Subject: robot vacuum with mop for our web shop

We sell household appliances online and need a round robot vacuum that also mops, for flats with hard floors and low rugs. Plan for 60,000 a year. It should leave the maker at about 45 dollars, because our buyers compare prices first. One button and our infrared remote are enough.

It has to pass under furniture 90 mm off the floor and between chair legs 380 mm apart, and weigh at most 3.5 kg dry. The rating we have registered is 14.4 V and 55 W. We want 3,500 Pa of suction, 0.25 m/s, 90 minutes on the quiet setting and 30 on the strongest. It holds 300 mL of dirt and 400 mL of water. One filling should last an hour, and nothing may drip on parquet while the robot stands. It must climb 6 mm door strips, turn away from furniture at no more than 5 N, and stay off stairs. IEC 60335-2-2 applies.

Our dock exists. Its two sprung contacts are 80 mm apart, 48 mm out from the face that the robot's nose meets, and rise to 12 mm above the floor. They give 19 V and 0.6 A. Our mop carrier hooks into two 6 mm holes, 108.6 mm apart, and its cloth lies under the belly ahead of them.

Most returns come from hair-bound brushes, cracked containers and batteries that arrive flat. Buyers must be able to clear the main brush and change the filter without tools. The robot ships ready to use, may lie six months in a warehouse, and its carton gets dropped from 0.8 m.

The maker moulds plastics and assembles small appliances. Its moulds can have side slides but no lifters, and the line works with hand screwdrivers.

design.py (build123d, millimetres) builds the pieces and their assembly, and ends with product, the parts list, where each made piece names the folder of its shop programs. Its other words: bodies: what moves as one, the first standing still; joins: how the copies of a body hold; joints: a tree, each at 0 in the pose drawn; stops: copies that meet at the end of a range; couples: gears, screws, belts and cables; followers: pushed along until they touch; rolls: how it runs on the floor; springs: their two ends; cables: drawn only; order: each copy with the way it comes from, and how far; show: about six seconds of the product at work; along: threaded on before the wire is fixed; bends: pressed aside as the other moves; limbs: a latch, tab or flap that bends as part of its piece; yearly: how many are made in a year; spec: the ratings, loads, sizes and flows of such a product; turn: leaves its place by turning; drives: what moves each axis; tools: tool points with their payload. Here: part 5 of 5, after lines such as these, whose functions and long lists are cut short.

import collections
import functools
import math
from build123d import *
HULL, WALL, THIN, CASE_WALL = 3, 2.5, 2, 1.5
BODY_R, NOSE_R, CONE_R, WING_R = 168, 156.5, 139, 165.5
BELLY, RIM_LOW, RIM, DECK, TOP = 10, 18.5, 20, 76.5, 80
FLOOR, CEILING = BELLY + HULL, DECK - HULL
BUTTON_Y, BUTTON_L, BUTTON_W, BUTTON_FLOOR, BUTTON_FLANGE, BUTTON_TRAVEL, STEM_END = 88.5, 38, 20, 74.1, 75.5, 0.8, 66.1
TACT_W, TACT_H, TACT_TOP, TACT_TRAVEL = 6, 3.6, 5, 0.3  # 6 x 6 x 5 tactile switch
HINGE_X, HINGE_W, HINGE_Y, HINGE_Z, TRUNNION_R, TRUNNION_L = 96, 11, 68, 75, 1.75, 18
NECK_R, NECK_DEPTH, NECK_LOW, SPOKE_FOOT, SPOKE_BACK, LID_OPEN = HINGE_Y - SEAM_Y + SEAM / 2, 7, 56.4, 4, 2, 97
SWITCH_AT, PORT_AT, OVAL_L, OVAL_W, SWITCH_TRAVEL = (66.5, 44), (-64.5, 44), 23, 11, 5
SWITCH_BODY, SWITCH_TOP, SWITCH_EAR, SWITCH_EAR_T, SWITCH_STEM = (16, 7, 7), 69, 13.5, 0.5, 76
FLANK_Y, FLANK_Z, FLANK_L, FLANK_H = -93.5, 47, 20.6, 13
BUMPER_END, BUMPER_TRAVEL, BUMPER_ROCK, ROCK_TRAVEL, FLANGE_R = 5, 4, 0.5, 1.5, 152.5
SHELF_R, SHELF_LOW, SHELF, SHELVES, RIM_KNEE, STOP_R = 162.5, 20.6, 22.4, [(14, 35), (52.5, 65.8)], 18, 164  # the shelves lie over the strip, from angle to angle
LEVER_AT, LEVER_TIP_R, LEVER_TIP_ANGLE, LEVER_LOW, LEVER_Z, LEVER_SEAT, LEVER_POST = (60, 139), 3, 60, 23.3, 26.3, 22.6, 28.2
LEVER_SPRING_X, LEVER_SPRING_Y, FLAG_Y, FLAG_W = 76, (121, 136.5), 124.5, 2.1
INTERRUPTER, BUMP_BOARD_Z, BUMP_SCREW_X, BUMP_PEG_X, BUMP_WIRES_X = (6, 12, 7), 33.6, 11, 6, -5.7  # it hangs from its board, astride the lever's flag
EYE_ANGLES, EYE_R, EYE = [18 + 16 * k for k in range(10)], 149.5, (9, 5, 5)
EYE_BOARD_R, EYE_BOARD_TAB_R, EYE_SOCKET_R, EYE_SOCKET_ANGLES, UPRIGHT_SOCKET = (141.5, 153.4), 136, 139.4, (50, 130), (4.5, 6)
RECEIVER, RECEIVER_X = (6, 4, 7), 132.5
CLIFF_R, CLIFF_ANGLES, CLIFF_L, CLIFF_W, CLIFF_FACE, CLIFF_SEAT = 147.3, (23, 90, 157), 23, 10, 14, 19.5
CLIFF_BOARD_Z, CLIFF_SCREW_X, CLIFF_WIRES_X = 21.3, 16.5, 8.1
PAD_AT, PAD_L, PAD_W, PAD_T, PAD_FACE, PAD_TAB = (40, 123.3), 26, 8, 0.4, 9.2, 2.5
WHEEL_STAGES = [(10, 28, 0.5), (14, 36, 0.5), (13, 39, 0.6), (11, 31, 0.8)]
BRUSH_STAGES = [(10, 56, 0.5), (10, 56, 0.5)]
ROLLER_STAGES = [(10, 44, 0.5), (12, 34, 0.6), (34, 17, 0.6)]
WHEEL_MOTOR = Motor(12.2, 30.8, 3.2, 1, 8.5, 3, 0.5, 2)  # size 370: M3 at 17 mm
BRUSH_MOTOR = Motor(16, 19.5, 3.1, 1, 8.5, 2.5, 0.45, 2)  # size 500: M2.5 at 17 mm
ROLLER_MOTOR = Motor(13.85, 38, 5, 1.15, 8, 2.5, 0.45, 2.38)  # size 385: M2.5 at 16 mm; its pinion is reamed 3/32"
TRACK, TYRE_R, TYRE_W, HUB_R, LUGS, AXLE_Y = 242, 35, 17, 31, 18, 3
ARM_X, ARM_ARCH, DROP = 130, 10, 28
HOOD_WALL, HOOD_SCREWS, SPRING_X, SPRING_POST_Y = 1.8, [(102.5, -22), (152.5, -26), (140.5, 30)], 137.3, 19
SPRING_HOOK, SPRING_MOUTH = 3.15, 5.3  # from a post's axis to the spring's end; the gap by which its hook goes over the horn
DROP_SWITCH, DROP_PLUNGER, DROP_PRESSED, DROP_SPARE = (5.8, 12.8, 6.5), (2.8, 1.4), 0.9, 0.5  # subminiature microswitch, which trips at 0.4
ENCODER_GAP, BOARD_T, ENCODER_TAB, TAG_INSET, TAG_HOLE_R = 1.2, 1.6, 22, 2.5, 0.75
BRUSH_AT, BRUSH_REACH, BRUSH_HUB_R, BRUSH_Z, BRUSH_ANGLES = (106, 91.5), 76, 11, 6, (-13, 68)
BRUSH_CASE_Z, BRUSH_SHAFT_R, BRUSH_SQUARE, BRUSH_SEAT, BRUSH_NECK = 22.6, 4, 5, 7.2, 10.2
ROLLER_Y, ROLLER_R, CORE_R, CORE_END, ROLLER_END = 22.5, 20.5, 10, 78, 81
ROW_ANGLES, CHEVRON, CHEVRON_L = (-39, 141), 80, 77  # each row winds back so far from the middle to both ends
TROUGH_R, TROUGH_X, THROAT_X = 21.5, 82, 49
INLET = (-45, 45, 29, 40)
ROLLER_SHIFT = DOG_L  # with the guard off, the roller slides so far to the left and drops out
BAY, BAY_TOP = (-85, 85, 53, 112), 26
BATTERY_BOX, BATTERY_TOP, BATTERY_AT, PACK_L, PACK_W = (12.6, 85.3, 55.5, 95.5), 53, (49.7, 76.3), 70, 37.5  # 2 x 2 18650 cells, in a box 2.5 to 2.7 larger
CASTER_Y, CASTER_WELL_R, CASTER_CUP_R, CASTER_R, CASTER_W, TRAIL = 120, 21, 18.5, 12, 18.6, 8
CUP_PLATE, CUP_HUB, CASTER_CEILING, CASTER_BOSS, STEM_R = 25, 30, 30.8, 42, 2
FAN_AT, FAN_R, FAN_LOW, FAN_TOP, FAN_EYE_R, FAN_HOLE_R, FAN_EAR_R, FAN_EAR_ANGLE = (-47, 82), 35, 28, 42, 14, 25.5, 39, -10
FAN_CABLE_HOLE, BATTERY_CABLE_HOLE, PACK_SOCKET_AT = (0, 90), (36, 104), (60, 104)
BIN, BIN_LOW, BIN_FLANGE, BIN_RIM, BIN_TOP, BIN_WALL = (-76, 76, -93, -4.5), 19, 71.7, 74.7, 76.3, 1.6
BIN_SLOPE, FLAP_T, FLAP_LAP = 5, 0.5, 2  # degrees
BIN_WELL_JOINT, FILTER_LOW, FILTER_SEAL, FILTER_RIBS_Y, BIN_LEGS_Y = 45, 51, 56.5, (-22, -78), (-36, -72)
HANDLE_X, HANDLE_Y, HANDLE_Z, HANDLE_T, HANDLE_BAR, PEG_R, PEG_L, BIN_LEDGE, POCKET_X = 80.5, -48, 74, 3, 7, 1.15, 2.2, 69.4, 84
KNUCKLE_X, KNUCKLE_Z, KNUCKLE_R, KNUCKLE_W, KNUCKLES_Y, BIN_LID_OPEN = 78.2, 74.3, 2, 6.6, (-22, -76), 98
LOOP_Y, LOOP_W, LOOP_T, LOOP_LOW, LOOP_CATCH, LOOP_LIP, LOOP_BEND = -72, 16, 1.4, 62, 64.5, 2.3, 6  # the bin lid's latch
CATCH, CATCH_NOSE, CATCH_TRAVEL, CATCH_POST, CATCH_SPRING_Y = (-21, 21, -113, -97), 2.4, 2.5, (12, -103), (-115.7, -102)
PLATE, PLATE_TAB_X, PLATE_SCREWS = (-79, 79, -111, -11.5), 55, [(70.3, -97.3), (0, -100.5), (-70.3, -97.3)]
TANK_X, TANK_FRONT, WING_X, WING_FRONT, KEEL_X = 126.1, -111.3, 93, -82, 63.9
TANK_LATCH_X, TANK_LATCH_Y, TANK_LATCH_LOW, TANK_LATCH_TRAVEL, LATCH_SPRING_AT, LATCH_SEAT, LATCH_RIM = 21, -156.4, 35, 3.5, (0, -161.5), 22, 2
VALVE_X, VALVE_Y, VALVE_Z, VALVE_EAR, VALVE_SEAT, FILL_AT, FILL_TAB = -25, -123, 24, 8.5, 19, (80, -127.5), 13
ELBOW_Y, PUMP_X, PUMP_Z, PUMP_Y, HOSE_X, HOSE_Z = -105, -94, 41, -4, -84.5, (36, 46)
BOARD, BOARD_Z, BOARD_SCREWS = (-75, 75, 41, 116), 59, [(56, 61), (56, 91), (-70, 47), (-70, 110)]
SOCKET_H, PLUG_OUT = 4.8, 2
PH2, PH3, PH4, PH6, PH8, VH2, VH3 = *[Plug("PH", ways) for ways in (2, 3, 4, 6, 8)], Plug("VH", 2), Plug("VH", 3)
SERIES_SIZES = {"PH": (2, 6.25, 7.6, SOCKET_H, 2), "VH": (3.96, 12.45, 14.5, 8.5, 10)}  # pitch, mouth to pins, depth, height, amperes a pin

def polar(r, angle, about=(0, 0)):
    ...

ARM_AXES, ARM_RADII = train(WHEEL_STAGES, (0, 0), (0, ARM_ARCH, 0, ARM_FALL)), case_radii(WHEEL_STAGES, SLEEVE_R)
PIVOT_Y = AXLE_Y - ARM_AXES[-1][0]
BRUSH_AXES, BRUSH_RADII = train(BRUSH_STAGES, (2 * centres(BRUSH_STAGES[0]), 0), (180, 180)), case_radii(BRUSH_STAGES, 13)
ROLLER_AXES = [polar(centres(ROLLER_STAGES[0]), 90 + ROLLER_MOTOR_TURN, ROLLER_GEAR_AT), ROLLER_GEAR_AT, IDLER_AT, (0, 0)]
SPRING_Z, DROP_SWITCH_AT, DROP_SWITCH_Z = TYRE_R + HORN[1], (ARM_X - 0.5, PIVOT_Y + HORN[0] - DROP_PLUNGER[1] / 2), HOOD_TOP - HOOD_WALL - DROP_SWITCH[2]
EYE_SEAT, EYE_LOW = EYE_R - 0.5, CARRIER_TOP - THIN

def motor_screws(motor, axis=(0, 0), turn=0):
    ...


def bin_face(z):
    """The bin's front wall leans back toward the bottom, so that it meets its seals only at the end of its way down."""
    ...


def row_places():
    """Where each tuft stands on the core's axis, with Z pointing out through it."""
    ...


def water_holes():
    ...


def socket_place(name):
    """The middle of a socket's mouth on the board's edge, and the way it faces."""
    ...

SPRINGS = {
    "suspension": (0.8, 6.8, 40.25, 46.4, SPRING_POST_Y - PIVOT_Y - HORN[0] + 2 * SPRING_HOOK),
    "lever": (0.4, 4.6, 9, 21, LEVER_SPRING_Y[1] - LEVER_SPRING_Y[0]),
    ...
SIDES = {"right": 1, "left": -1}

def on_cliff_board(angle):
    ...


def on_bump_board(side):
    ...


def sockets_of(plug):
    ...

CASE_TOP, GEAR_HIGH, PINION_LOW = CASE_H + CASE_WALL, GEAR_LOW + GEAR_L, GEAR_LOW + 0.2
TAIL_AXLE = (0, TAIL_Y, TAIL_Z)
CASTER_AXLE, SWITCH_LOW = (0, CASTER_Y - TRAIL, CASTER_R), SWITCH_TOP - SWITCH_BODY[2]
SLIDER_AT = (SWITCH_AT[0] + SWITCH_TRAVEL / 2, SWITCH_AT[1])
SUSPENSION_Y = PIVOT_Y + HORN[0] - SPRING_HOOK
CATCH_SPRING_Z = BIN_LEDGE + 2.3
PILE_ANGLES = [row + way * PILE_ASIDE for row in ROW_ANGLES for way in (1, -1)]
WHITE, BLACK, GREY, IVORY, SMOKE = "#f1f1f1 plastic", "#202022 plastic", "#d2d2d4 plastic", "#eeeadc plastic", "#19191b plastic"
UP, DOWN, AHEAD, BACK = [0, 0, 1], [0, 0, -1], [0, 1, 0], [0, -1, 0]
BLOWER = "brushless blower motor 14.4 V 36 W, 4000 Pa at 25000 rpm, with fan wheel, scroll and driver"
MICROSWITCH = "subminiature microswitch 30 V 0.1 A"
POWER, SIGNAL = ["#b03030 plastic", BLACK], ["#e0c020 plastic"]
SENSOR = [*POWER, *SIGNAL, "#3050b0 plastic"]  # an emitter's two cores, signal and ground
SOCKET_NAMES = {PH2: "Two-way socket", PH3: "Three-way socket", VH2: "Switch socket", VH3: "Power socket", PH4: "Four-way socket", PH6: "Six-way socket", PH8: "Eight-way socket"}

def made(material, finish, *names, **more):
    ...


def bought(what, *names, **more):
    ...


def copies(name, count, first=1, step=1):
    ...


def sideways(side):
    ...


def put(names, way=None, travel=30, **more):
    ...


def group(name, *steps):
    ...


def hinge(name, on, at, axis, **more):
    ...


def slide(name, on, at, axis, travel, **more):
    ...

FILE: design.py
def geared(stages, shafts, gears):
    """Each shaft follows the next toward the output."""
    return [{"follows": a, "drive": b, "ratio": -wheel / pinion, "between": [g, h]} for (pinion, wheel, _), a, b, g, h in zip(stages, shafts, shafts[1:], gears, gears[1:])][::-1]


def motor(what, size, name, rotor, grams):
    holes = [{"male": False, "d": size.thread, "pitch": size.pitch, "from": [x, y, 0], "to": [x, y, -4]} for x, y in motor_screws(size)]
    return {name: {"bought": what, "finish": "zinc steel", "material": "steel", "grams": 0.65 * grams, "threads": holes}, rotor: {"bought": what, "finish": "steel", "material": "steel", "grams": 0.35 * grams}}


def lead(d, finish, *corners, end="frame"):
    """A cable along straight runs, with bends of a little over three diameters."""
    points = [Vector(c) for c in corners]
    ways = [(b - a).normalized() for a, b in zip(points, points[1:])]
    through = [["frame", list(points[0]), list(ways[0])]]
    for corner, before, after in zip(points[1:], ways, ways[1:]):
        reach = 3.3 * d * math.tan(math.radians(before.get_angle(after)) / 2)
        through += [["frame", list(corner - before * reach), list(before)], ["frame", list(corner + after * reach), list(after)]]
    through.append([end, list(points[-1]), list(ways[-1])])
    return {"d": d, "finish": finish, "through": [t for t, last in zip(through, [None, *through]) if last is None or t is through[-1] or math.dist(t[1], last[1]) > 1]}


def cores(d, finishes, *corners, end="frame"):
    """Wires that leave a plug side by side and stay together."""
    points = [Vector(c) for c in corners]
    ways = [(b - a).normalized() for a, b in zip(points, points[1:])]
    aside, mitres = ways[0].cross(Vector(UP)), []
    for before, after in zip(ways, [*ways[1:], ways[-1]]):
        mitres.append(aside - before * (aside.dot(before + after) / before.dot(before + after)))
        aside = mitres[-1] - after * mitres[-1].dot(after)
    steps = [ways[0].cross(Vector(UP)), *mitres]
    return [lead(d, finish, *[p + step * (1.05 * d * (k - (len(finishes) - 1) / 2)) for p, step in zip(points, steps)], end=end) for k, finish in enumerate(finishes)]


def plugged(name, out):
    """Where a cable leaves its plug on the main board, and its first corner."""
    at, angle = socket_place(name)
    return [(*polar(PLUG_OUT + r, angle, at), BOARD_Z + BOARD_T + SOCKET_H / 2) for r in (0, out)]


def down_to_eye_socket(angle):
    return [(*polar(EYE_SOCKET_R, angle), z) for z in (BOARD_Z + BOARD_T + SOCKET_H / 2, EYE_LOW + UPRIGHT_SOCKET[1] + PLUG_OUT)]


def down_to_cliff_board(angle):
    pads = (on_cliff_board(angle) * Pos(CLIFF_WIRES_X, 0)).position
    return [pads + Vector(0, 0, 13), pads]


def side_leads(name, s):
    plug_x, plug_z = s * (ARM_X - WHEEL_MOTOR.length - ENCODER_GAP - BOARD_T - SOCKET_H / 2), TYRE_R + ENCODER_TAB + PLUG_OUT
    cliff, drop, receiver = down_to_cliff_board(CLIFF_ANGLES[1 - s]), plugged(f"{name} drop", 8), plugged(f"{name} receiver", 5.5)
    wheel = plugged("right wheel", 35) if s > 0 else [*plugged("left wheel", 9), (-66, 30, 63), (-80, 4, 62)]
    lane, eyes = (29, 37) if s > 0 else (-62, -68), plugged("right eyes", 3) if s > 0 else [*plugged("left eyes", 9), (-68, 122, 65)]
    return [
        *cores(1.4, POWER + SIGNAL, *wheel, *[(plug_x, 4, 63)] * (s > 0), *[(plug_x, -14, 64)] * (s < 0), (plug_x, PIVOT_Y, plug_z + 8.6), (plug_x, PIVOT_Y, plug_z), end=f"{name} arm"),
        *cores(1, ["#2a8a4a plastic", BLACK], *drop, (lane[0], 31, 66), (lane[0], 5, 66), (s * 100, 5, 66), (s * 100, DROP_SWITCH_AT[1], 67), (s * (DROP_SWITCH_AT[0] - DROP_SWITCH[0] / 2), DROP_SWITCH_AT[1], 67)),
        lead(1.5, "#e08a20 plastic", *receiver, (lane[1], 33.5, 61), (lane[1], 4, 58), (s * 87, 4, 58), (s * 87, -76, 58), (s * 131.3, -76, 50), (s * 131.3, FLANK_Y + RECEIVER[0] / 2, FLANK_Z)),
        *cores(1.2, POWER, *plugged(f"{name} brush", 12), (s * BRUSH_AT[0], 72, 63), (s * BRUSH_AT[0], 72, BRUSH_CASE_Z + CASE_TOP + BRUSH_MOTOR.length + ENCODER_GAP)),
        *cores(0.9, SENSOR, *plugged(f"{name} cliff", 18), (s * 116, 79, 41), *cliff),
        *cores(0.9, SENSOR, *plugged(f"{name} bump", 6), (s * (LEVER_AT[0] + BUMP_WIRES_X), FLAG_Y, 52), (on_bump_board(s) * Pos(BUMP_WIRES_X, 0)).position),
        lead(2, "#8040a0 plastic", *eyes, *down_to_eye_socket(EYE_SOCKET_ANGLES[s < 0])),
    ]


def wheel_module(name, s):
    """Bodies, joints, couples, joins and order of one wheel module."""
    k, side, out, inward = 1 + (s < 0), name.title(), sideways(s), sideways(-s)
    one, every = lambda piece: f"{piece}-{k}", lambda piece, count: copies(piece, count, k, 2)
    arm, cover, hood, plunger = f"{side} arm-1", f"{side} arm cover-1", f"{side} hood-1", f"{name} drop plunger"
    outer_bush, inner_bush = every("Axle bush", 2)
    shafts = [f"{name} {what}" for what in ("motor", "first gear", "second gear", "third gear", "wheel")]
    gears = [one(piece) for piece in ("Wheel pinion", "First gear", "Second gear", "Third gear", "Axle gear")]
    return {
        "bodies": {f"{name} arm": [arm, cover, one("Wheel motor"), one("Pivot pin"), one("Encoder board"), one("Encoder socket"), *every("Arm screw", 3), *every("Arm pin", 3), *every("Wheel motor screw", 2), *every("Axle bush", 2)],
                   shafts[0]: [one("Wheel rotor"), gears[0], one("Encoder magnet")], **{shaft: [gear] for shaft, gear in zip(shafts[1:4], gears[1:4])}, shafts[4]: [gears[4], one("Axle"), one("Wheel"), one("Tyre")],
                   plunger: [one("Drop plunger")]},
        "joints": [hinge(f"{name} arm", "frame", (s * ARM_X, PIVOT_Y, TYRE_R), sideways(-1), range=[0, DROP], lifted=True),
                   *[hinge(shaft, f"{name} arm", (s * (ARM_X + 5), PIVOT_Y + y, TYRE_R + z), sideways(-1)) for shaft, (y, z) in zip(shafts, ARM_AXES)],
                   slide(plunger, "frame", (s * DROP_SWITCH_AT[0], DROP_SWITCH_AT[1], DROP_SWITCH_Z), DOWN, DROP_PRESSED, range=[-DROP_SPARE, DROP_PRESSED])],
        "stops": [*[{"joint": f"{name} arm", "at": at, "between": [arm, hood]} for at in (0, DROP)], *[{"joint": plunger, "at": at, "between": [one("Drop plunger"), one("Drop switch")]} for at in (-DROP_SPARE, DROP_PRESSED)]],
        "followers": [{"joint": plunger, "between": [one("Drop plunger"), arm], "toward": 1}],
        "couples": geared(WHEEL_STAGES, shafts, gears),
        "drives": [{"joint": shafts[4], "by": [one("Wheel motor"), one("Wheel rotor")], "rated": 0.17, "peak": 0.6, "speed": 450, "brake": False}],
        "springs": [{"copy": one("Suspension spring"), "from": [f"{name} arm", [s * SPRING_X, SUSPENSION_Y, SPRING_Z]], "to": ["frame", [s * SPRING_X, SUSPENSION_Y + SPRINGS["suspension"][4], SPRING_Z]]}],
        "joins": [*[[piece, arm, "press"] for piece in (*every("Arm pin", 3), inner_bush)], *[[piece, cover, "press"] for piece in (one("Pivot pin"), outer_bush)], [one("Drop switch"), hood, "snap"],
                  [gears[0], one("Wheel rotor"), "press"], [one("Encoder magnet"), one("Wheel rotor"), "glue"], [one("Encoder board"), one("Wheel motor"), "solder"], [one("Encoder socket"), one("Encoder board"), "solder"],
                  [one("Axle"), gears[4], "press"], [one("Axle"), one("Wheel"), "press"], [one("Tyre"), one("Wheel"), "overmould"]],
        "order": [
            group(f"{name} motor", put([one("Wheel motor"), one("Wheel rotor")]), put(gears[0], out), put(one("Encoder board"), inward), put(one("Encoder socket"), inward), put(one("Encoder magnet"), inward)),
            group(f"{name} wheel", put(one("Wheel")), put(one("Tyre"), in_place="poured")),  # injected round the wheel in its mould
            group(f"{name} arm cover", put(cover), put(outer_bush, inward)),
            group(f"{name} arm", put(arm), put(inner_bush, inward), put(every("Arm pin", 3), out), put(f"@{name} motor", inward, 40), put(every("Wheel motor screw", 2), out),
                  put([gears[1], gears[3]], out), put(gears[2], out), put(gears[4], out), put(one("Axle"), out, 40), put(f"@{name} arm cover", out), put(every("Arm screw", 3), out), put(f"@{name} wheel", inward, 60)),
            # The spring is hooked over the horn, stretched, and swung down over the post
            group(f"{name} module", put(hood), put([one("Drop switch"), one("Drop plunger")], DOWN, 50), put(f"@{name} arm", DOWN, 60), put(one("Pivot pin"), out),
                  put(one("Suspension spring"), turn={"at": [0, SUSPENSION_Y + SPRING_HOOK, SPRING_Z], "axis": sideways(1), "angle": 7}, path=[[0, -SPRING_MOUTH / 2, 0], [0, -0.6, 5], [0, 18, 25]]),
                  put(one("Spring washer"), UP), put(one("Spring screw"), UP)),
            put(f"@{name} module", UP, 80), put(every("Hood screw", 3), UP, 60)],
    }


def side_brush(name, s):
    k, side = 1 + (s < 0), name.title()
    one, every = lambda piece: f"{piece}-{k}", lambda piece, count: copies(piece, count, k, 2)
    case, cover, shafts, gears = f"{side} brush case-1", f"{side} brush cover-1", [f"{name} brush{what}" for what in (" motor", " cluster", "")], [one("Brush pinion"), one("Brush cluster"), one("Brush gear")]
    return {
        "bodies": {shafts[0]: [one("Brush rotor"), gears[0]], shafts[1]: [gears[1]], shafts[2]: [gears[2], one("Brush hub"), one("Brush screw"), *every("Bristle tuft", 3)]},
        "joints": [hinge(shaft, "frame", (s * BRUSH_AT[0], BRUSH_AT[1] - back, BRUSH_CASE_Z + 5), [0, 0, s]) for shaft, (back, _) in zip(shafts, BRUSH_AXES)],
        "couples": geared(BRUSH_STAGES, shafts, gears),
        "drives": [{"joint": shafts[2], "by": [one("Brush motor"), one("Brush rotor")], "rated": 0.025, "peak": 0.1, "speed": 960, "brake": False}],
        "joins": [[one("Brush pin"), case, "press"], [gears[0], one("Brush rotor"), "press"], *[[one("Brush hub"), tuft, "overmould"] for tuft in every("Bristle tuft", 3)]],
        "order": [group(f"{name} brush motor", put([one("Brush motor"), one("Brush rotor")]), put(gears[0], DOWN), put(cover, DOWN), put(every("Brush motor screw", 2), DOWN)),
                  put(case, UP, 50), put(one("Brush pin"), UP, 40), put(gears[2], UP, 60), put(gears[1], UP, 40), put(f"@{name} brush motor", UP, 40), put(every("Brush case screw", 2), UP, 50)],
        "last": [group(f"{name} brush", put(every("Bristle tuft", 3)), put(one("Brush hub"), in_place="poured")), put(f"@{name} brush", DOWN), put(one("Brush screw"), DOWN)],
    }


def bumper_lever(name, s):
    k, lever = 1 + (s < 0), f"{name.title()} lever-1"
    return {
        "bodies": {f"{name} lever": [lever]},
        "joints": [hinge(f"{name} lever", "frame", (s * LEVER_AT[0], LEVER_AT[1], LEVER_Z), [0, 0, -s], range=[0, 11])],
        "followers": [{"joint": f"{name} lever", "between": [lever, "Bumper rail-1"], "toward": -1}],
        "springs": [{"copy": f"Lever spring-{k}", "from": ["frame", [s * LEVER_SPRING_X, LEVER_SPRING_Y[0], LEVER_Z]], "to": [f"{name} lever", [s * LEVER_SPRING_X, LEVER_SPRING_Y[1], LEVER_Z]]}],
        "joins": [[f"Bump sensor-{k}", f"Bump board-{k}", "solder"]],
        "order": [group(f"{name} lever", put(lever), put(f"Lever spring-{k}", BACK)), put(f"@{name} lever", UP, 50), put(f"Lever washer-{k}", UP, 40), put(f"Lever screw-{k}", UP, 40),
                  group(f"{name} bump board", put(f"Bump board-{k}"), put(f"Bump sensor-{k}", DOWN)), put(f"@{name} bump board", UP, 50), put(f"Bump screw-{k}", UP, 40)],
    }


WHEELS, BRUSHES, LEVERS = ([unit(name, s) for name, s in SIDES.items()] for unit in (wheel_module, side_brush, bumper_lever))
ROLLER_SHAFTS, ROLLER_GEARS = ["roller motor", "roller cluster", "idler", "roller"], ["Roller pinion-1", "Roller cluster-1", "Idler-1", "Drive dog-1"]
ROLLER_TUFTS, PILE_STRIPS = dict(zip(copies("Roller tuft", len(row_places())), row_places())), copies("Pile strip", len(PILE_ANGLES))
EYE_PARTS = [*copies("Obstacle sensor", len(EYE_ANGLES)), "Nose receiver-1", *copies("Eye socket", 2), "Nose socket-1"]
BOARD_SOCKETS = [copy for plug, name in SOCKET_NAMES.items() for copy in copies(name, len(sockets_of(plug)))]


def gathered(key, units=(*WHEELS, *BRUSHES, *LEVERS)):
    return [item for unit in units for item in unit.get(key, [])]


product = {
    "name": "Robot vacuum and mop, 340 mm",
    "yearly": 60000,
    "pieces": {
        **made("ABS", WHITE, "Chassis", "Top shell", "Lid", "Front panel", "Button", "Switch knob", "Bumper cap", "Bumper strip", "Guard", "Lip strip", "Battery cover", "Outlet plate", "Channel cover", "Bin catch", "Tank latch", "Filter clip"),
        **made("ABS", GREY, "Disc"),
        **made("ABS", "#4b4b4d plastic", "Bumper rail"),
        **made("ABS", BLACK, "Right hood", "Left hood", "Wheel", "Roller tube", "Drive plug", "Idle plug", "Duct", "Duct floor", "Sensor carrier"),
        **made("ABS", IVORY, "Filter frame"),
        **made("ABS V0", IVORY, "Right brush cover", "Left brush cover"),
        **made("PC", SMOKE, "Infrared band", "Cliff housing"),
        **made("PC", "#6f6f72 plastic", "Flank window"),
        **made("PC", "clear", "Bin", "Bin lid", "Bin handle", "Comb", "Tank", "Tank cover"),
        **made("acetal (POM)", IVORY, "First gear", "Third gear", "Brush cluster", "Roller cluster", "Drive dog", "Small roller", "Right lever", "Left lever", "Right brush case", "Left brush case"),
        **made("acetal (POM)", WHITE, "Caster cup"),
        **made("acetal (POM)", BLACK, "End cap"),
        **made("PA6", IVORY, "Second gear", "Axle gear", "Brush gear", "Idler"),
        **made("PA6", BLACK, "Caster roller"),
        **made("PA6-GF30", BLACK, "Right arm", "Left arm", "Right arm cover", "Left arm cover", "Roller housing", "Roller case", "Roller cover"),
        **made("TPE", "#dcdcdc rubber", "Tyre", "Service cap"),
        **made("TPU", "#6a2c9e plastic", "Brush hub"),
        **made("TPE", "black rubber", "Rubber lip"),
        **made("TPE", "#58585c rubber", "Filter seal"),
        **made("rubber EPDM", "black rubber", "Bin flap"),
        **made("silicone", "#58585c rubber", "Bin seal", "Fill plug"),
        **made("foam", "black foam", "Inlet seal", "Outlet seal", "Fan seal", "Fan mount", "Battery pad", "Battery spacer", "Foam filter"),
        **{name: {"folder": "pinion", "material": "brass C360", "finish": "brass"} for name in ("Wheel pinion", "Brush pinion")},
        **made("brass C360", "brass", "Roller pinion"),
        **made("brass C260", "nickel", "Charging pad", set=True),
        **made("cold-heading steel C10C", "zinc steel", "Axle", "Caster stem", "Caster axle", "Pivot pin", "Roller stub"),
        **made("spring steel", "zinc steel", "Suspension spring"),
        **made("stainless steel 304", "stainless steel", "Lever spring", "Catch spring", "Latch spring", "Button spring", "Small axle"),
        **made("stainless steel 304", "stainless steel", "Bin pin", folder="small_axle"),
        **made("FR4", "green", "Main board", "Encoder board", "Eye board", "Cliff board", "Bump board"),
        **bought("TAPPING 2.9x9.5", "Shell screw", "Hood screw", "Brush screw", "Housing screw", "Duct screw", "Plate screw", "Cover screw", finish="blackened steel"),
        **bought("TAPPING 2.9x8", "Board screw"),
        **bought("TAPPING 2.9x19", "Brush case screw"),
        **bought("TAPPING 2.2x6.5", "Panel screw", "Strip screw", "Lever screw", "Bump screw", "Cliff screw", "Arm screw", "Spring screw", "Roller case screw", "Roller cover screw", "Lip screw", "Catch screw", "Pump screw", "Switch screw", "Elbow screw", finish="blackened steel"),
        **bought("TAPPING 2.2x9.5", "Carrier screw", finish="blackened steel"),
        **bought("TAPPING 2.2x6.5", "Valve screw", finish="stainless steel", material="stainless steel 304"),
        **bought("ISO7045 M3x4", "Wheel motor screw"),
        **bought("ISO7045 M2.5x4", "Brush motor screw", "Roller motor screw"),
        **bought("ISO7089 M2.5", "Lever washer", "Spring washer", "Catch washer"),
        **bought("ISO7089 M4", "Thrust washer"),
        **bought("DIN6799 3.2", "Caster clip"),
        **bought("ISO2338 2x12", "Arm pin", "Roller pin"),
        **bought("ISO2338 2x14", "Brush pin"),
        **bought("ISO2338 3x8", "Dog pin"),
        **bought("ORING 5.5x1", "Valve ring", material="rubber EPDM"),
        **bought("ORING 2.5x1", "Spigot ring", material="rubber EPDM"),
        **bought("sintered bronze bush 5 x 8 x 2.5", "Axle bush", finish="bronze", material="sintered bronze", grams=0.6),
        **bought("sintered bronze bush 3 x 6 x 3", "Roller bush", finish="bronze", material="sintered bronze", grams=0.4),
        **bought("felt washer 3 x 12 x 1", "Hair seal", finish="grey felt", material="felt", grams=0.1),
        **bought("sintered bronze bush 7 x 10 x 4", "Dog bush", finish="bronze", material="sintered bronze", grams=1.1),
        **bought("felt washer 7 x 14 x 1, self-adhesive", "Dog seal", finish="grey felt", material="felt", grams=0.1),
        **motor("DC motor 370, 14.4 V 3 W, rear shaft", WHEEL_MOTOR, "Wheel motor", "Wheel rotor", 52),
        **motor("DC motor 500, 14.4 V 1 W", BRUSH_MOTOR, "Brush motor", "Brush rotor", 44),
        **motor("DC motor 385, 14.4 V 9 W", ROLLER_MOTOR, "Roller motor", "Roller rotor", 72),
        **bought(BLOWER, "Fan", finish=BLACK, material="PBT-GF30", grams=95),
        **bought(BLOWER, "Impeller", finish=GREY, material="PBT-GF30", grams=35),
        **bought("Li-ion battery pack 4 x 18650, 14.4 V 3500 mAh, with protection board and thermistor", "Battery", finish="#2f62b5 plastic", material="PVC", grams=212),
        **bought("diaphragm water pump 5 V 0.5 W, 2 to 6 mL/min, with anti-drip valve", "Pump", finish=IVORY, material="PP", grams=22),
        **bought("self-closing water valve with strainer", "Tank valve", finish="#3a3a3c plastic", material="acetal (POM)", grams=2),
        **bought("hose elbow for 3 mm hose, with plug-in end and screw lug", "Hose elbow", finish=BLACK, material="acetal (POM)", grams=1),
        **bought("silicone hose 3 x 5", "Suction hose", "Delivery hose", finish="#e4e2d8 rubber", material="silicone", grams=3, tube=5),
        **bought("HEPA filter pack, pleated", "HEPA filter", finish="#f4f2e6 paper", material="card", grams=9),
        **bought("nylon filter mesh", "Filter mesh", finish="white fabric", material="fabric", grams=1),
        **bought("nylon bristle tuft", "Bristle tuft", finish="#77777a plastic", material="nylon bristles", grams=0.5, flexible=True),
        **bought("nylon bristle tuft, 3 mm, with anchor wire", "Roller tuft", finish="#8c1638 plastic", material="nylon bristles", grams=0.08, flexible=True),
        **bought("microfibre pile strip", "Pile strip", finish="#a8a8a8 felt", material="felt", grams=1),
        **bought("ring magnet 14 x 2 x 2.5, 12 poles", "Encoder magnet", finish=BLACK, material="ferrite", grams=1.4),
        **bought("infrared reflective sensor 3.3 V, emitter and phototransistor", "Obstacle sensor", "Cliff sensor", finish=BLACK, material="PC", grams=0.4),
        **bought("infrared receiver 38 kHz 3.3 V", "Flank receiver", "Nose receiver", finish=BLACK, material="PC", grams=0.4),
        **bought("slotted photo interrupter 3.3 V", "Bump sensor", finish=BLACK, material="PC", grams=0.7),
        **bought(MICROSWITCH, "Drop switch", finish=BLACK, material="PBT-GF30", grams=0.7),
        **bought(MICROSWITCH, "Drop plunger", finish=IVORY, material="PBT-GF30", grams=0.03),
        **bought("tactile switch 6 x 6 x 5, 12 V 50 mA, 2.6 N, with return dome", "Start switch", "Switch plunger", finish=BLACK, material="PA6", grams=0.15),
        **bought("slide switch 30 V 6 A", "Main switch", "Switch slider", finish=BLACK, material="PA6", grams=1),
        **{name: {"bought": f"JST {plug.series} socket and plug, {plug.ways}-way, {SERIES_SIZES[plug.series][-1]} A a pin", "finish": IVORY, "material": "PA6", "grams": 0.12 * plug.ways + 0.2}
           for plug, name in (*SOCKET_NAMES.items(), (PH6, "Encoder socket"), (VH3, "Pack socket"), (PH8, "Eye socket"), (PH4, "Nose socket"))},
    },
    "bodies": {
        "frame": ["Chassis-1"],
        **{name: body for unit in (*WHEELS, *BRUSHES, *LEVERS) for name, body in unit["bodies"].items()},
        "roller motor": ["Roller rotor-1", "Roller pinion-1"], "roller cluster": ["Roller cluster-1"], "idler": ["Idler-1"],
        "roller": ["Drive dog-1", "Dog pin-1", "Roller tube-1", "Drive plug-1", "Idle plug-1", "Roller stub-1", "Hair seal-1", *ROLLER_TUFTS, *PILE_STRIPS],
        "fan": ["Impeller-1"],
        "caster": ["Caster cup-1", "Caster stem-1", "Caster axle-1", "Caster clip-1", "Thrust washer-1"], "caster roller": ["Caster roller-1"],
        "bumper": ["Bumper rail-1", "Infrared band-1", "Bumper cap-1", "Bumper strip-1", *copies("Strip screw", 6)],
        "lid": ["Lid-1"], "button": ["Button-1"], "plunger": ["Switch plunger-1"], "switch": ["Switch slider-1", "Switch knob-1"],
        "bin catch": ["Bin catch-1", *copies("Catch washer", 2), *copies("Catch screw", 2)],
        "bin": ["Bin-1", "Bin flap-1", *copies("Bin pin", 2), "Filter frame-1", "Filter seal-1", "Filter mesh-1", "Foam filter-1", "HEPA filter-1", "Filter clip-1"],
        "bin lid": ["Bin lid-1", "Bin seal-1", "Comb-1"], "handle": ["Bin handle-1"],
        "tank": ["Tank-1", "Tank cover-1", "Fill plug-1", "Tank valve-1", "Valve ring-1", "Latch spring-1", *copies("Valve screw", 2), "Small axle-1"], "tank latch": ["Tank latch-1"],
        "tail roller": ["Small roller-1"],
    },

    "joins": [
        *gathered("joins"),
        # The welds are ultrasonic, each with an energy director; the HEPA pack and the pack's socket are glued with hot-melt.
        ["Infrared band-1", "Bumper rail-1", "weld"], ["Bumper cap-1", "Infrared band-1", "weld"],
        ["Switch knob-1", "Switch slider-1", "glue"], ["Service cap-1", "Top shell-1", "press"],
        *[join for k in (1, 2) for join in ([f"Flank window-{k}", "Top shell-1", "glue"], [f"Flank receiver-{k}", f"Flank window-{k}", "press"], [f"Charging pad-{k}", "Chassis-1", "stake"])],
        *[[part, "Eye board-1", "solder"] for part in EYE_PARTS],
        *[[f"Cliff sensor-{k}", f"Cliff board-{k}", "solder"] for k in (1, 2, 3)], ["Small axle-1", "Tank-1", "press"],
        ["Roller pinion-1", "Roller rotor-1", "press"], *[[piece, "Roller case-1", "press"] for piece in (*copies("Roller pin", 2), "Dog bush-1")],
        ["Dog pin-1", "Drive dog-1", "press"], ["Roller bush-2", "Roller cover-1", "press"], ["Dog seal-1", "Roller case-1", "glue"],
        ["Drive plug-1", "Roller tube-1", "glue"], ["Idle plug-1", "Roller tube-1", "glue"], ["Roller stub-1", "Idle plug-1", "press"], ["Roller bush-1", "End cap-1", "press"],
        ["End cap-1", "Roller stub-1", "snap"],  # the stub then turns in it
        *[[tuft, "Roller tube-1", "press"] for tuft in ROLLER_TUFTS], *[[strip, "Roller tube-1", "glue"] for strip in PILE_STRIPS],
        ["Guard-1", "Chassis-1", "snap"], ["Battery pad-1", "Chassis-1", "glue"], *[[pad, "Battery-1", "glue"] for pad in copies("Battery spacer", 2)], ["Pack socket-1", "Chassis-1", "glue"],
        ["Caster stem-1", "Caster cup-1", "press"], ["Caster axle-1", "Caster cup-1", "press"], ["Caster clip-1", "Caster stem-1", "snap"],
        ["Duct-1", "Duct floor-1", "weld"], ["Inlet seal-1", "Roller housing-1", "glue"], ["Outlet seal-1", "Duct-1", "glue"], ["Fan seal-1", "Duct floor-1", "glue"], ["Fan mount-1", "Chassis-1", "glue"],
        ["Bin seal-1", "Bin lid-1", "press"], ["Comb-1", "Bin lid-1", "press"], *[[pin, "Bin-1", "press"] for pin in copies("Bin pin", 2)],
        ["Bin flap-1", "Bin-1", "glue"], ["Filter seal-1", "Filter frame-1", "overmould"], ["Filter seal-1", "Bin-1", "press"], ["HEPA filter-1", "Filter frame-1", "glue"], ["Filter clip-1", "Filter frame-1", "glue"],
        ["Bin handle-1", "Bin-1", "snap"],  # its arms spring 2.4 apart over the pegs, and it then turns on them
        ["Tank cover-1", "Tank-1", "weld"], ["Fill plug-1", "Tank cover-1", "press"], ["Channel cover-1", "Outlet plate-1", "weld"],
        ["Suction hose-1", "Hose elbow-1", "press"], ["Suction hose-1", "Pump-1", "press"], ["Delivery hose-1", "Pump-1", "press"], ["Delivery hose-1", "Channel cover-1", "press"],
        *[[plug, "Main board-1", "solder"] for plug in (*BOARD_SOCKETS, "Start switch-1")],
    ],
    "joints": [
        *gathered("joints"),
        *[hinge(shaft, "frame", (TROUGH_X + 5, ROLLER_Y + y, ROLLER_R + z), sideways(-1)) for shaft, (y, z) in zip(ROLLER_SHAFTS, ROLLER_AXES)],
        hinge("fan", "frame", (*FAN_AT, FAN_LOW), UP),
        hinge("caster", "frame", (0, CASTER_Y, CASTER_CEILING), UP), hinge("caster roller", "caster", CASTER_AXLE, sideways(-1)),
        # A hit on one side rocks the bumper about its nose, so that only that side's lever trips
        slide("bumper", "frame", (0, NOSE_R - WALL / 2, SHELF + 2.5), BACK, BUMPER_TRAVEL, type="turn-slide", about=UP,
              range={"slide": [0, BUMPER_TRAVEL], "turn": [-BUMPER_ROCK, BUMPER_ROCK]}, after={"bumper.slide": ROCK_TRAVEL}),
        hinge("lid", "frame", (0, HINGE_Y, HINGE_Z), sideways(-1), range=[0, LID_OPEN], holds_by="hand"),
        slide("button", "frame", (0, BUTTON_Y, DECK), DOWN, BUTTON_TRAVEL),
        slide("plunger", "frame", (0, BUTTON_Y, BOARD_Z + BOARD_T + TACT_H), DOWN, TACT_TRAVEL),
        slide("switch", "frame", (*SLIDER_AT, SWITCH_TOP), sideways(-1), SWITCH_TRAVEL, holds_by=["Main switch-1", "Switch slider-1"]),
        slide("bin catch", "frame", (0, CATCH_POST[1], BIN_LEDGE), BACK, CATCH_TRAVEL),
        slide("bin", "frame", (0, HANDLE_Y, FILTER_LOW), UP, 60, comes_out=True, after={"lid": LID_OPEN, "bin catch": CATCH_TRAVEL}, holds_by="hand"),
        hinge("handle", "bin", (0, HANDLE_Y, HANDLE_Z), sideways(1), range=[0, 90], after={"lid": LID_OPEN}),
        hinge("bin lid", "bin", (KNUCKLE_X, HANDLE_Y, KNUCKLE_Z), AHEAD, range=[0, BIN_LID_OPEN], after={"lid": LID_OPEN, "bin latch": LOOP_BEND}, holds_by="hand"),
        slide("tank", "frame", (0, TANK_FRONT, FILTER_LOW), BACK, 90, comes_out=True, after={"tank latch": TANK_LATCH_TRAVEL}),
        slide("tank latch", "tank", (0, TANK_LATCH_Y, FILTER_LOW), DOWN, TANK_LATCH_TRAVEL),
        hinge("tail roller", "tank", TAIL_AXLE, sideways(-1)),
    ],
    "stops": [
        *gathered("stops"),
        *[{"joint": joint, "at": at, "between": [f"{a}-1", f"{b}-1"]} for joint, at, a, b in (
            ("bumper.slide", 0, "Bumper strip", "Chassis"), ("bumper.slide", BUMPER_TRAVEL, "Bumper cap", "Top shell"), ("bumper.slide", BUMPER_TRAVEL, "Bumper strip", "Chassis"),
            ("lid", 0, "Lid", "Top shell"), ("lid", LID_OPEN, "Lid", "Front panel"),
            ("button", 0, "Button", "Disc"), ("button", BUTTON_TRAVEL, "Button", "Switch plunger"), ("switch", 0, "Switch slider", "Main switch"), ("switch", SWITCH_TRAVEL, "Switch slider", "Main switch"),
            ("plunger", 0, "Switch plunger", "Start switch"), ("plunger", TACT_TRAVEL, "Switch plunger", "Start switch"),
            ("bin catch", 0, "Bin catch", "Top shell"), ("bin catch", CATCH_TRAVEL, "Bin catch", "Top shell"), ("bin", 0, "Bin", "Top shell"), ("handle", 0, "Bin handle", "Bin"), ("handle", 90, "Bin handle", "Bin"),
            ("bin lid", 0, "Bin lid", "Bin"), ("bin lid", BIN_LID_OPEN, "Bin lid", "Bin handle"),
            ("tank", 0, "Tank", "Chassis"), ("tank latch", 0, "Tank latch", "Tank cover"), ("tank latch", TANK_LATCH_TRAVEL, "Tank latch", "Tank"))],
    ],
    "limbs": [{"name": "bin latch", "of": "Bin lid-1", "box": [[BIN[0] - 6, LOOP_Y - LOOP_W, LOOP_LOW - 1], [BIN[0] - 0.05, LOOP_Y + LOOP_W, BIN_RIM - 0.5]],
               "at": [BIN[0] - 1, LOOP_Y, BIN_RIM - 0.5], "axis": AHEAD, "range": [0, LOOP_BEND]},
              {"name": "bin flap", "of": "Bin flap-1", "box": [[INLET[0] - 5, INLET[2] - 5, -1], [INLET[1] + 5, INLET[3] + FLAP_LAP, 2]],
               "at": [0, bin_face(INLET[3] + FLAP_LAP) - BIN_WALL - FLAP_T, INLET[3] + FLAP_LAP], "axis": sideways(-1), "range": [0, 70]}],
    "couples": [*gathered("couples"), *geared(ROLLER_STAGES, ROLLER_SHAFTS, ROLLER_GEARS)],
    "followers": [*gathered("followers"), {"joint": "plunger", "between": ["Switch plunger-1", "Button-1"], "toward": -1}],
    "bends": [[sweeper, tuft] for k, s in enumerate((1, -1), 1) for sweeper in copies("Bristle tuft", 3, k, 2) for tuft, place in ROLLER_TUFTS.items() if s * place.position.X > BRUSH_AT[0] - 0.7 * BRUSH_REACH],
    "drives": [
        *gathered("drives"),
        {"joint": "roller", "by": ["Roller motor-1", "Roller rotor-1"], "rated": 0.035, "peak": 0.12, "speed": 7200, "brake": False},
        {"joint": "fan", "by": ["Fan-1", "Impeller-1"], "rated": 0.011, "peak": 0.03, "speed": 150000, "brake": False},
    ],
    "tools": [{"on": "Tank-1", "at": [0, -127, 42], "payload_kg": 0.45}, {"on": "Bin-1", "at": [0, HANDLE_Y, 33], "payload_kg": 0.1}],  # water and dust
    # Dry, the weight's centre lies 8 mm ahead of the axle. A full tank takes it 12 mm behind, and the tail roller then carries 3 N.
    # The mop, whose pegs sit in the tank's ears and whose cloth lies under the outlet plate, is left off with the dock and the remote control
    "rolls": {"along": AHEAD, "wheels": [["right wheel", "Tyre-1"], ["left wheel", "Tyre-2"], ["caster roller", "Caster roller-1"]]},
    "springs": [
        *gathered("springs"),
        {"copy": "Button spring-1", "from": ["frame", [0, BUTTON_Y, BUTTON_FLOOR]], "to": ["button", [0, BUTTON_Y, TOP - CASE_WALL]]},
        {"copy": "Catch spring-1", "from": ["frame", [0, CATCH_SPRING_Y[0], CATCH_SPRING_Z]], "to": ["bin catch", [0, CATCH_SPRING_Y[1], CATCH_SPRING_Z]]},
        {"copy": "Latch spring-1", "from": ["tank", [*LATCH_SPRING_AT, LATCH_SEAT]], "to": ["tank latch", [*LATCH_SPRING_AT, TANK_LATCH_LOW]]},
    ],
    # Rails. VBAT: the pack, 14.4 V, 3.8 A at most, through a 5 A fuse and the main switch, which cuts every drive.
    #   +5V: step-down converter, 0.5 A, for the pump and the emitters. +3V3: regulator, 0.1 A, for the controller, gyro and sensors.
    #   VDOCK: 19 V 0.6 A from the two pads. It feeds the 5 V converter, and a stand-alone step-down charger (0.49 A, 16.8 V, with precharge and
    #   the pack's thermistor), so that a flat pack is charged without the controller.
    # Wheel motors (0.3 A, limited to 0.65 A): one DRV8870 each; their six-core cables also carry the two Hall signals. No brakes.
    # Roller motor (0.7 A, 2 A peak), side brush motors (0.1 A) and pump (0.1 A): one low-side MOSFET and diode each, on two cores.
    #   Shunts report a jammed roller or side brush; each side brush also has a resettable fuse.
    # Fan (2.5 A, limited to 31 W): its own driver; supply, PWM and tacho on four cores.
    # Drop switches, bump sensors and receivers go to controller inputs; cliff and obstacle sensors and the pack's thermistor to its ADC.
    # The button presses a switch on the main board; there is no emergency stop.
    # The leads to the top shell's switch and sensors are 150 mm longer than drawn, so that it can be laid aside
    "cables": [
        *[cable for name, s in SIDES.items() for cable in side_leads(name, s)],
        *cores(1.5, POWER, *plugged("roller", 11), (TROUGH_X - ROLLER_MOTOR.length, 28, 63)),
        *cores(1.7, POWER[:1] * 2, *plugged("switch", 8.5), (85.5, SWITCH_AT[1], SWITCH_LOW + 1), (SWITCH_AT[0] + SWITCH_BODY[0] / 2 + 3, SWITCH_AT[1], SWITCH_LOW + 1)),
        *cores(1.2, POWER, *plugged("pump", 6), (-84, 54, 51), (-90, 46, 44), (-90, PUMP_Y + 42, 44)),
        *cores(1.7, POWER + SIGNAL, *plugged("battery", 9), (BATTERY_CABLE_HOLE[0], 127, 40), (*BATTERY_CABLE_HOLE, 40), (*BATTERY_CABLE_HOLE, 19), (PACK_SOCKET_AT[0] - SERIES_SIZES["VH"][2], PACK_SOCKET_AT[1], 19)),
        *cores(1.7, POWER + SIGNAL, (PACK_SOCKET_AT[0] + PLUG_OUT, PACK_SOCKET_AT[1], 19), (72, PACK_SOCKET_AT[1], 19), (72, BATTERY_AT[1] + PACK_W / 2 - 0.2, 19)),
        *cores(1.5, POWER + SIGNAL, *plugged("fan", 8), (-12, 126, 47.5), (*FAN_CABLE_HOLE, 47.5), (*FAN_CABLE_HOLE, 19), (*polar(14, 10, FAN_AT), 19)),
        lead(1.4, "#b03030 plastic", *plugged("dock", PAD_AT[1] - BOARD[3] - PLUG_OUT), (30, PAD_AT[1], FLOOR + PAD_T)),
        lead(1.4, BLACK, *plugged("dock", 13), (-30, 131, 58), (-30, PAD_AT[1], 42), (-30, PAD_AT[1], FLOOR + PAD_T)),
        *cores(0.9, SENSOR, *plugged("nose cliff", 12), (12, 131, 43), *down_to_cliff_board(CLIFF_ANGLES[1])),
        lead(1.5, "#e08a20 plastic", *plugged("nose receiver", 8), *down_to_eye_socket(90)),
    ],
    "order": [
        put("Chassis-1"), put(copies("Charging pad", 2), DOWN), put("Pack socket-1", DOWN),
        *[step for k in (1, 2, 3) for step in (put(f"Cliff housing-{k}", UP, 60), group(f"cliff board {k}", put(f"Cliff board-{k}"), put(f"Cliff sensor-{k}", DOWN)), put(f"@cliff board {k}", UP, 60))],
        put(copies("Cliff screw", 6), UP, 60),
        group("caster", put("Caster cup-1"), put("Caster stem-1", DOWN, 40), put("Caster roller-1", DOWN), put("Caster axle-1", sideways(1), 40), put("Thrust washer-1", UP)),
        put("@caster", DOWN, 50), put("Caster clip-1", BACK, 10),
        *gathered("order", LEVERS),
        group("roller", put("Roller tube-1"), *[put(tuft, list(Plane(place).z_dir), 5) for tuft, place in ROLLER_TUFTS.items()],
              put("Drive plug-1", sideways(1)), put("Idle plug-1", sideways(-1)), put("Roller stub-1", sideways(-1)), put("Hair seal-1", sideways(-1)),
              *[put(strip, [0, *polar(1, a - CHEVRON / 2)]) for strip, a in zip(PILE_STRIPS, PILE_ANGLES)], put("Roller bush-1", sideways(-1)), put("End cap-1", sideways(-1))),
        group("roller motor", put(["Roller motor-1", "Roller rotor-1"]), put("Roller pinion-1", sideways(1))),
        group("roller cover", put("Roller cover-1"), put("Roller bush-2", sideways(-1))), group("dog", put("Drive dog-1"), put("Dog pin-1", sideways(1))),
        group("roller drive", put("Roller case-1"), put("Dog bush-1", sideways(1)), put("Dog seal-1", sideways(-1)), put(copies("Roller pin", 2), sideways(1)), put("@roller motor", sideways(-1)), put(copies("Roller motor screw", 2), sideways(1)),
              put("Roller cluster-1", sideways(1)), put("@dog", sideways(1)), put("Idler-1", sideways(1)), put("@roller cover", sideways(1)), put(copies("Roller cover screw", 3), sideways(1))),
        group("head", put("Roller housing-1"), put("Inlet seal-1", BACK), put("@roller drive", sideways(1), 60), put(copies("Roller case screw", 2), sideways(1))),
        put("@head", UP, 80), put(copies("Housing screw", 3), DOWN), put("Pump-1", UP, 50), put("Pump screw-1", UP, 50),
        *gathered("order", BRUSHES),
        put("Fan mount-1", UP, 50), put(["Fan-1", "Impeller-1"], UP, 70),
        group("duct", put("Duct floor-1"), put("Duct-1", UP), put("Fan seal-1", DOWN), put("Outlet seal-1", BACK)), put("@duct", UP, 50), put(copies("Duct screw", 2), UP, 40),
        group("outlet plate", put("Outlet plate-1"), put("Channel cover-1", UP)),
        put("@outlet plate", turn={"at": [0, PLATE[3] - 2, BELLY + THIN], "axis": sideways(1), "angle": 10}, path=[[0, -4, -0.7], [0, 0, -30]]), put(copies("Plate screw", 3), DOWN),
        group("elbow", put("Hose elbow-1"), put("Spigot ring-1", BACK)), put("@elbow", UP, 60), put("Elbow screw-1", UP, 60),
        *gathered("order", WHEELS),
        put("Suction hose-1", in_place="threaded"), put("Delivery hose-1", in_place="threaded"),
        group("board", put("Main board-1"), put(BOARD_SOCKETS, UP), put(["Start switch-1", "Switch plunger-1"], UP)), put("@board", UP), put(copies("Board screw", 4), UP),
        # The bare valve is pushed through the wall until its groove is out; the ring goes on wet, and is drawn back with it through the lead-in
        group("tank", put("Tank-1"), put("Tank valve-1", path=[[0, -3.1, 0], [0, 0, 60]]), put("Valve ring-1", AHEAD, aside={"Tank valve-1": [0, 2.5, 0]}),
              put(copies("Valve screw", 2), UP, 60), put("Latch spring-1", UP, 60), put("Tank latch-1", UP, 50), put("Tank cover-1", UP), put("Fill plug-1", UP),
              put("Small roller-1", DOWN), put("Small axle-1", sideways(1), 20)), put("@tank", BACK, 100),
        group("filter", put("Filter frame-1"), put("Filter seal-1", in_place="poured"), put("Filter mesh-1", UP), put("Foam filter-1", UP), put("HEPA filter-1", UP), put("Filter clip-1", UP)),  # the seal is injected round the frame in its mould
        group("bin lid", put("Bin lid-1"), put("Bin seal-1", DOWN), put("Comb-1", UP)),
        group("bin", put("Bin-1"), put("Bin flap-1", path=[[0, -10, 0], [0, 0, 60]]), put("@filter", UP, 40), put("@bin lid", UP), put("Bin pin-1", AHEAD), put("Bin pin-2", BACK), put("Bin handle-1", UP)),
        group("sensors", put("Eye board-1"), put(EYE_PARTS, UP), put("Sensor carrier-1", UP)),
        *[group(f"window {k}", put(f"Flank window-{k}"), put(f"Flank receiver-{k}", sideways(-s))) for k, s in enumerate((1, -1), 1)],
        group("top", put("Top shell-1"), put("@window 1", sideways(1), 50), put("@window 2", sideways(-1), 50), put("@bin", UP, 70), put("Catch spring-1", UP), put("Bin catch-1", UP), put(copies("Catch washer", 2), DOWN, 60), put(copies("Catch screw", 2), DOWN, 60),
              put(["Main switch-1", "Switch slider-1"], DOWN, 60), put(copies("Switch screw", 2), DOWN, 60), put("Switch knob-1", UP), put("Service cap-1", UP), put("Lid-1", UP, 40),
              put("Button spring-1", UP), put("Button-1", UP), put("Disc-1", UP), put("Front panel-1", UP), put(copies("Panel screw", 8), DOWN, 60),
              put("@sensors", DOWN, 40), put(copies("Carrier screw", 4), DOWN, 40)),
        put("@top", UP, 70), put(copies("Shell screw", 6), DOWN, 60),
        group("bumper", put("Bumper rail-1"), put("Infrared band-1", UP), put("Bumper cap-1", UP)), put("@bumper", AHEAD, 180), put("Bumper strip-1", DOWN), put(copies("Strip screw", 6), DOWN),
        put("Battery pad-1", DOWN, 60), group("pack", put("Battery-1"), put("Battery spacer-1", BACK), put("Battery spacer-2", sideways(-1))), put("@pack", DOWN, 60),
        put("Battery cover-1", turn={"at": [0, BAY[3], BELLY + 0.6], "axis": sideways(1), "angle": 10}, path=[[0, -3, -0.5], [0, 0, -30]]), put(copies("Cover screw", 2), DOWN),
        put("@roller", path=[[-ROLLER_SHIFT, 0, 0], [0, 0, -60]]),
        group("guard", put("Guard-1"), put("Rubber lip-1", DOWN), put("Lip strip-1", DOWN), put(copies("Lip screw", 3), DOWN)), put("@guard", DOWN),
        *gathered("last"),
    ],
    "show": [
        {"move": {"button": BUTTON_TRAVEL}, "seconds": 0.3}, {"move": {"button": 0}, "seconds": 0.2},
        {"move": {"roll": 300, "roller": 1440, "right brush": 720, "left brush": 720, "fan": 3600}, "seconds": 2.5, "steady": True},
        {"move": {"bumper.slide": BUMPER_TRAVEL}, "seconds": 0.3},
        {"move": {"bumper.slide": 0, "roll": 200, "roller": 2160, "right brush": 1080, "left brush": 1080, "fan": 5400}, "seconds": 1, "steady": True},
        {"move": {"lid": LID_OPEN}, "seconds": 1}, {"move": {"handle": 90, "bin catch": CATCH_TRAVEL}, "seconds": 0.5}, {"move": {"bin": 45}, "seconds": 0.8},
    ],
    "spec": {"size": [340, 340, 80], "grams": 3000, "volts": 14.4, "watts": 55,
             "flows": [{"of": "water", "bar": 0.1, "in": [VALVE_X, VALVE_Y, FLOOR + 3], "out": [*water_holes()[2], BELLY + 1], "bore": 0.8}]},
}
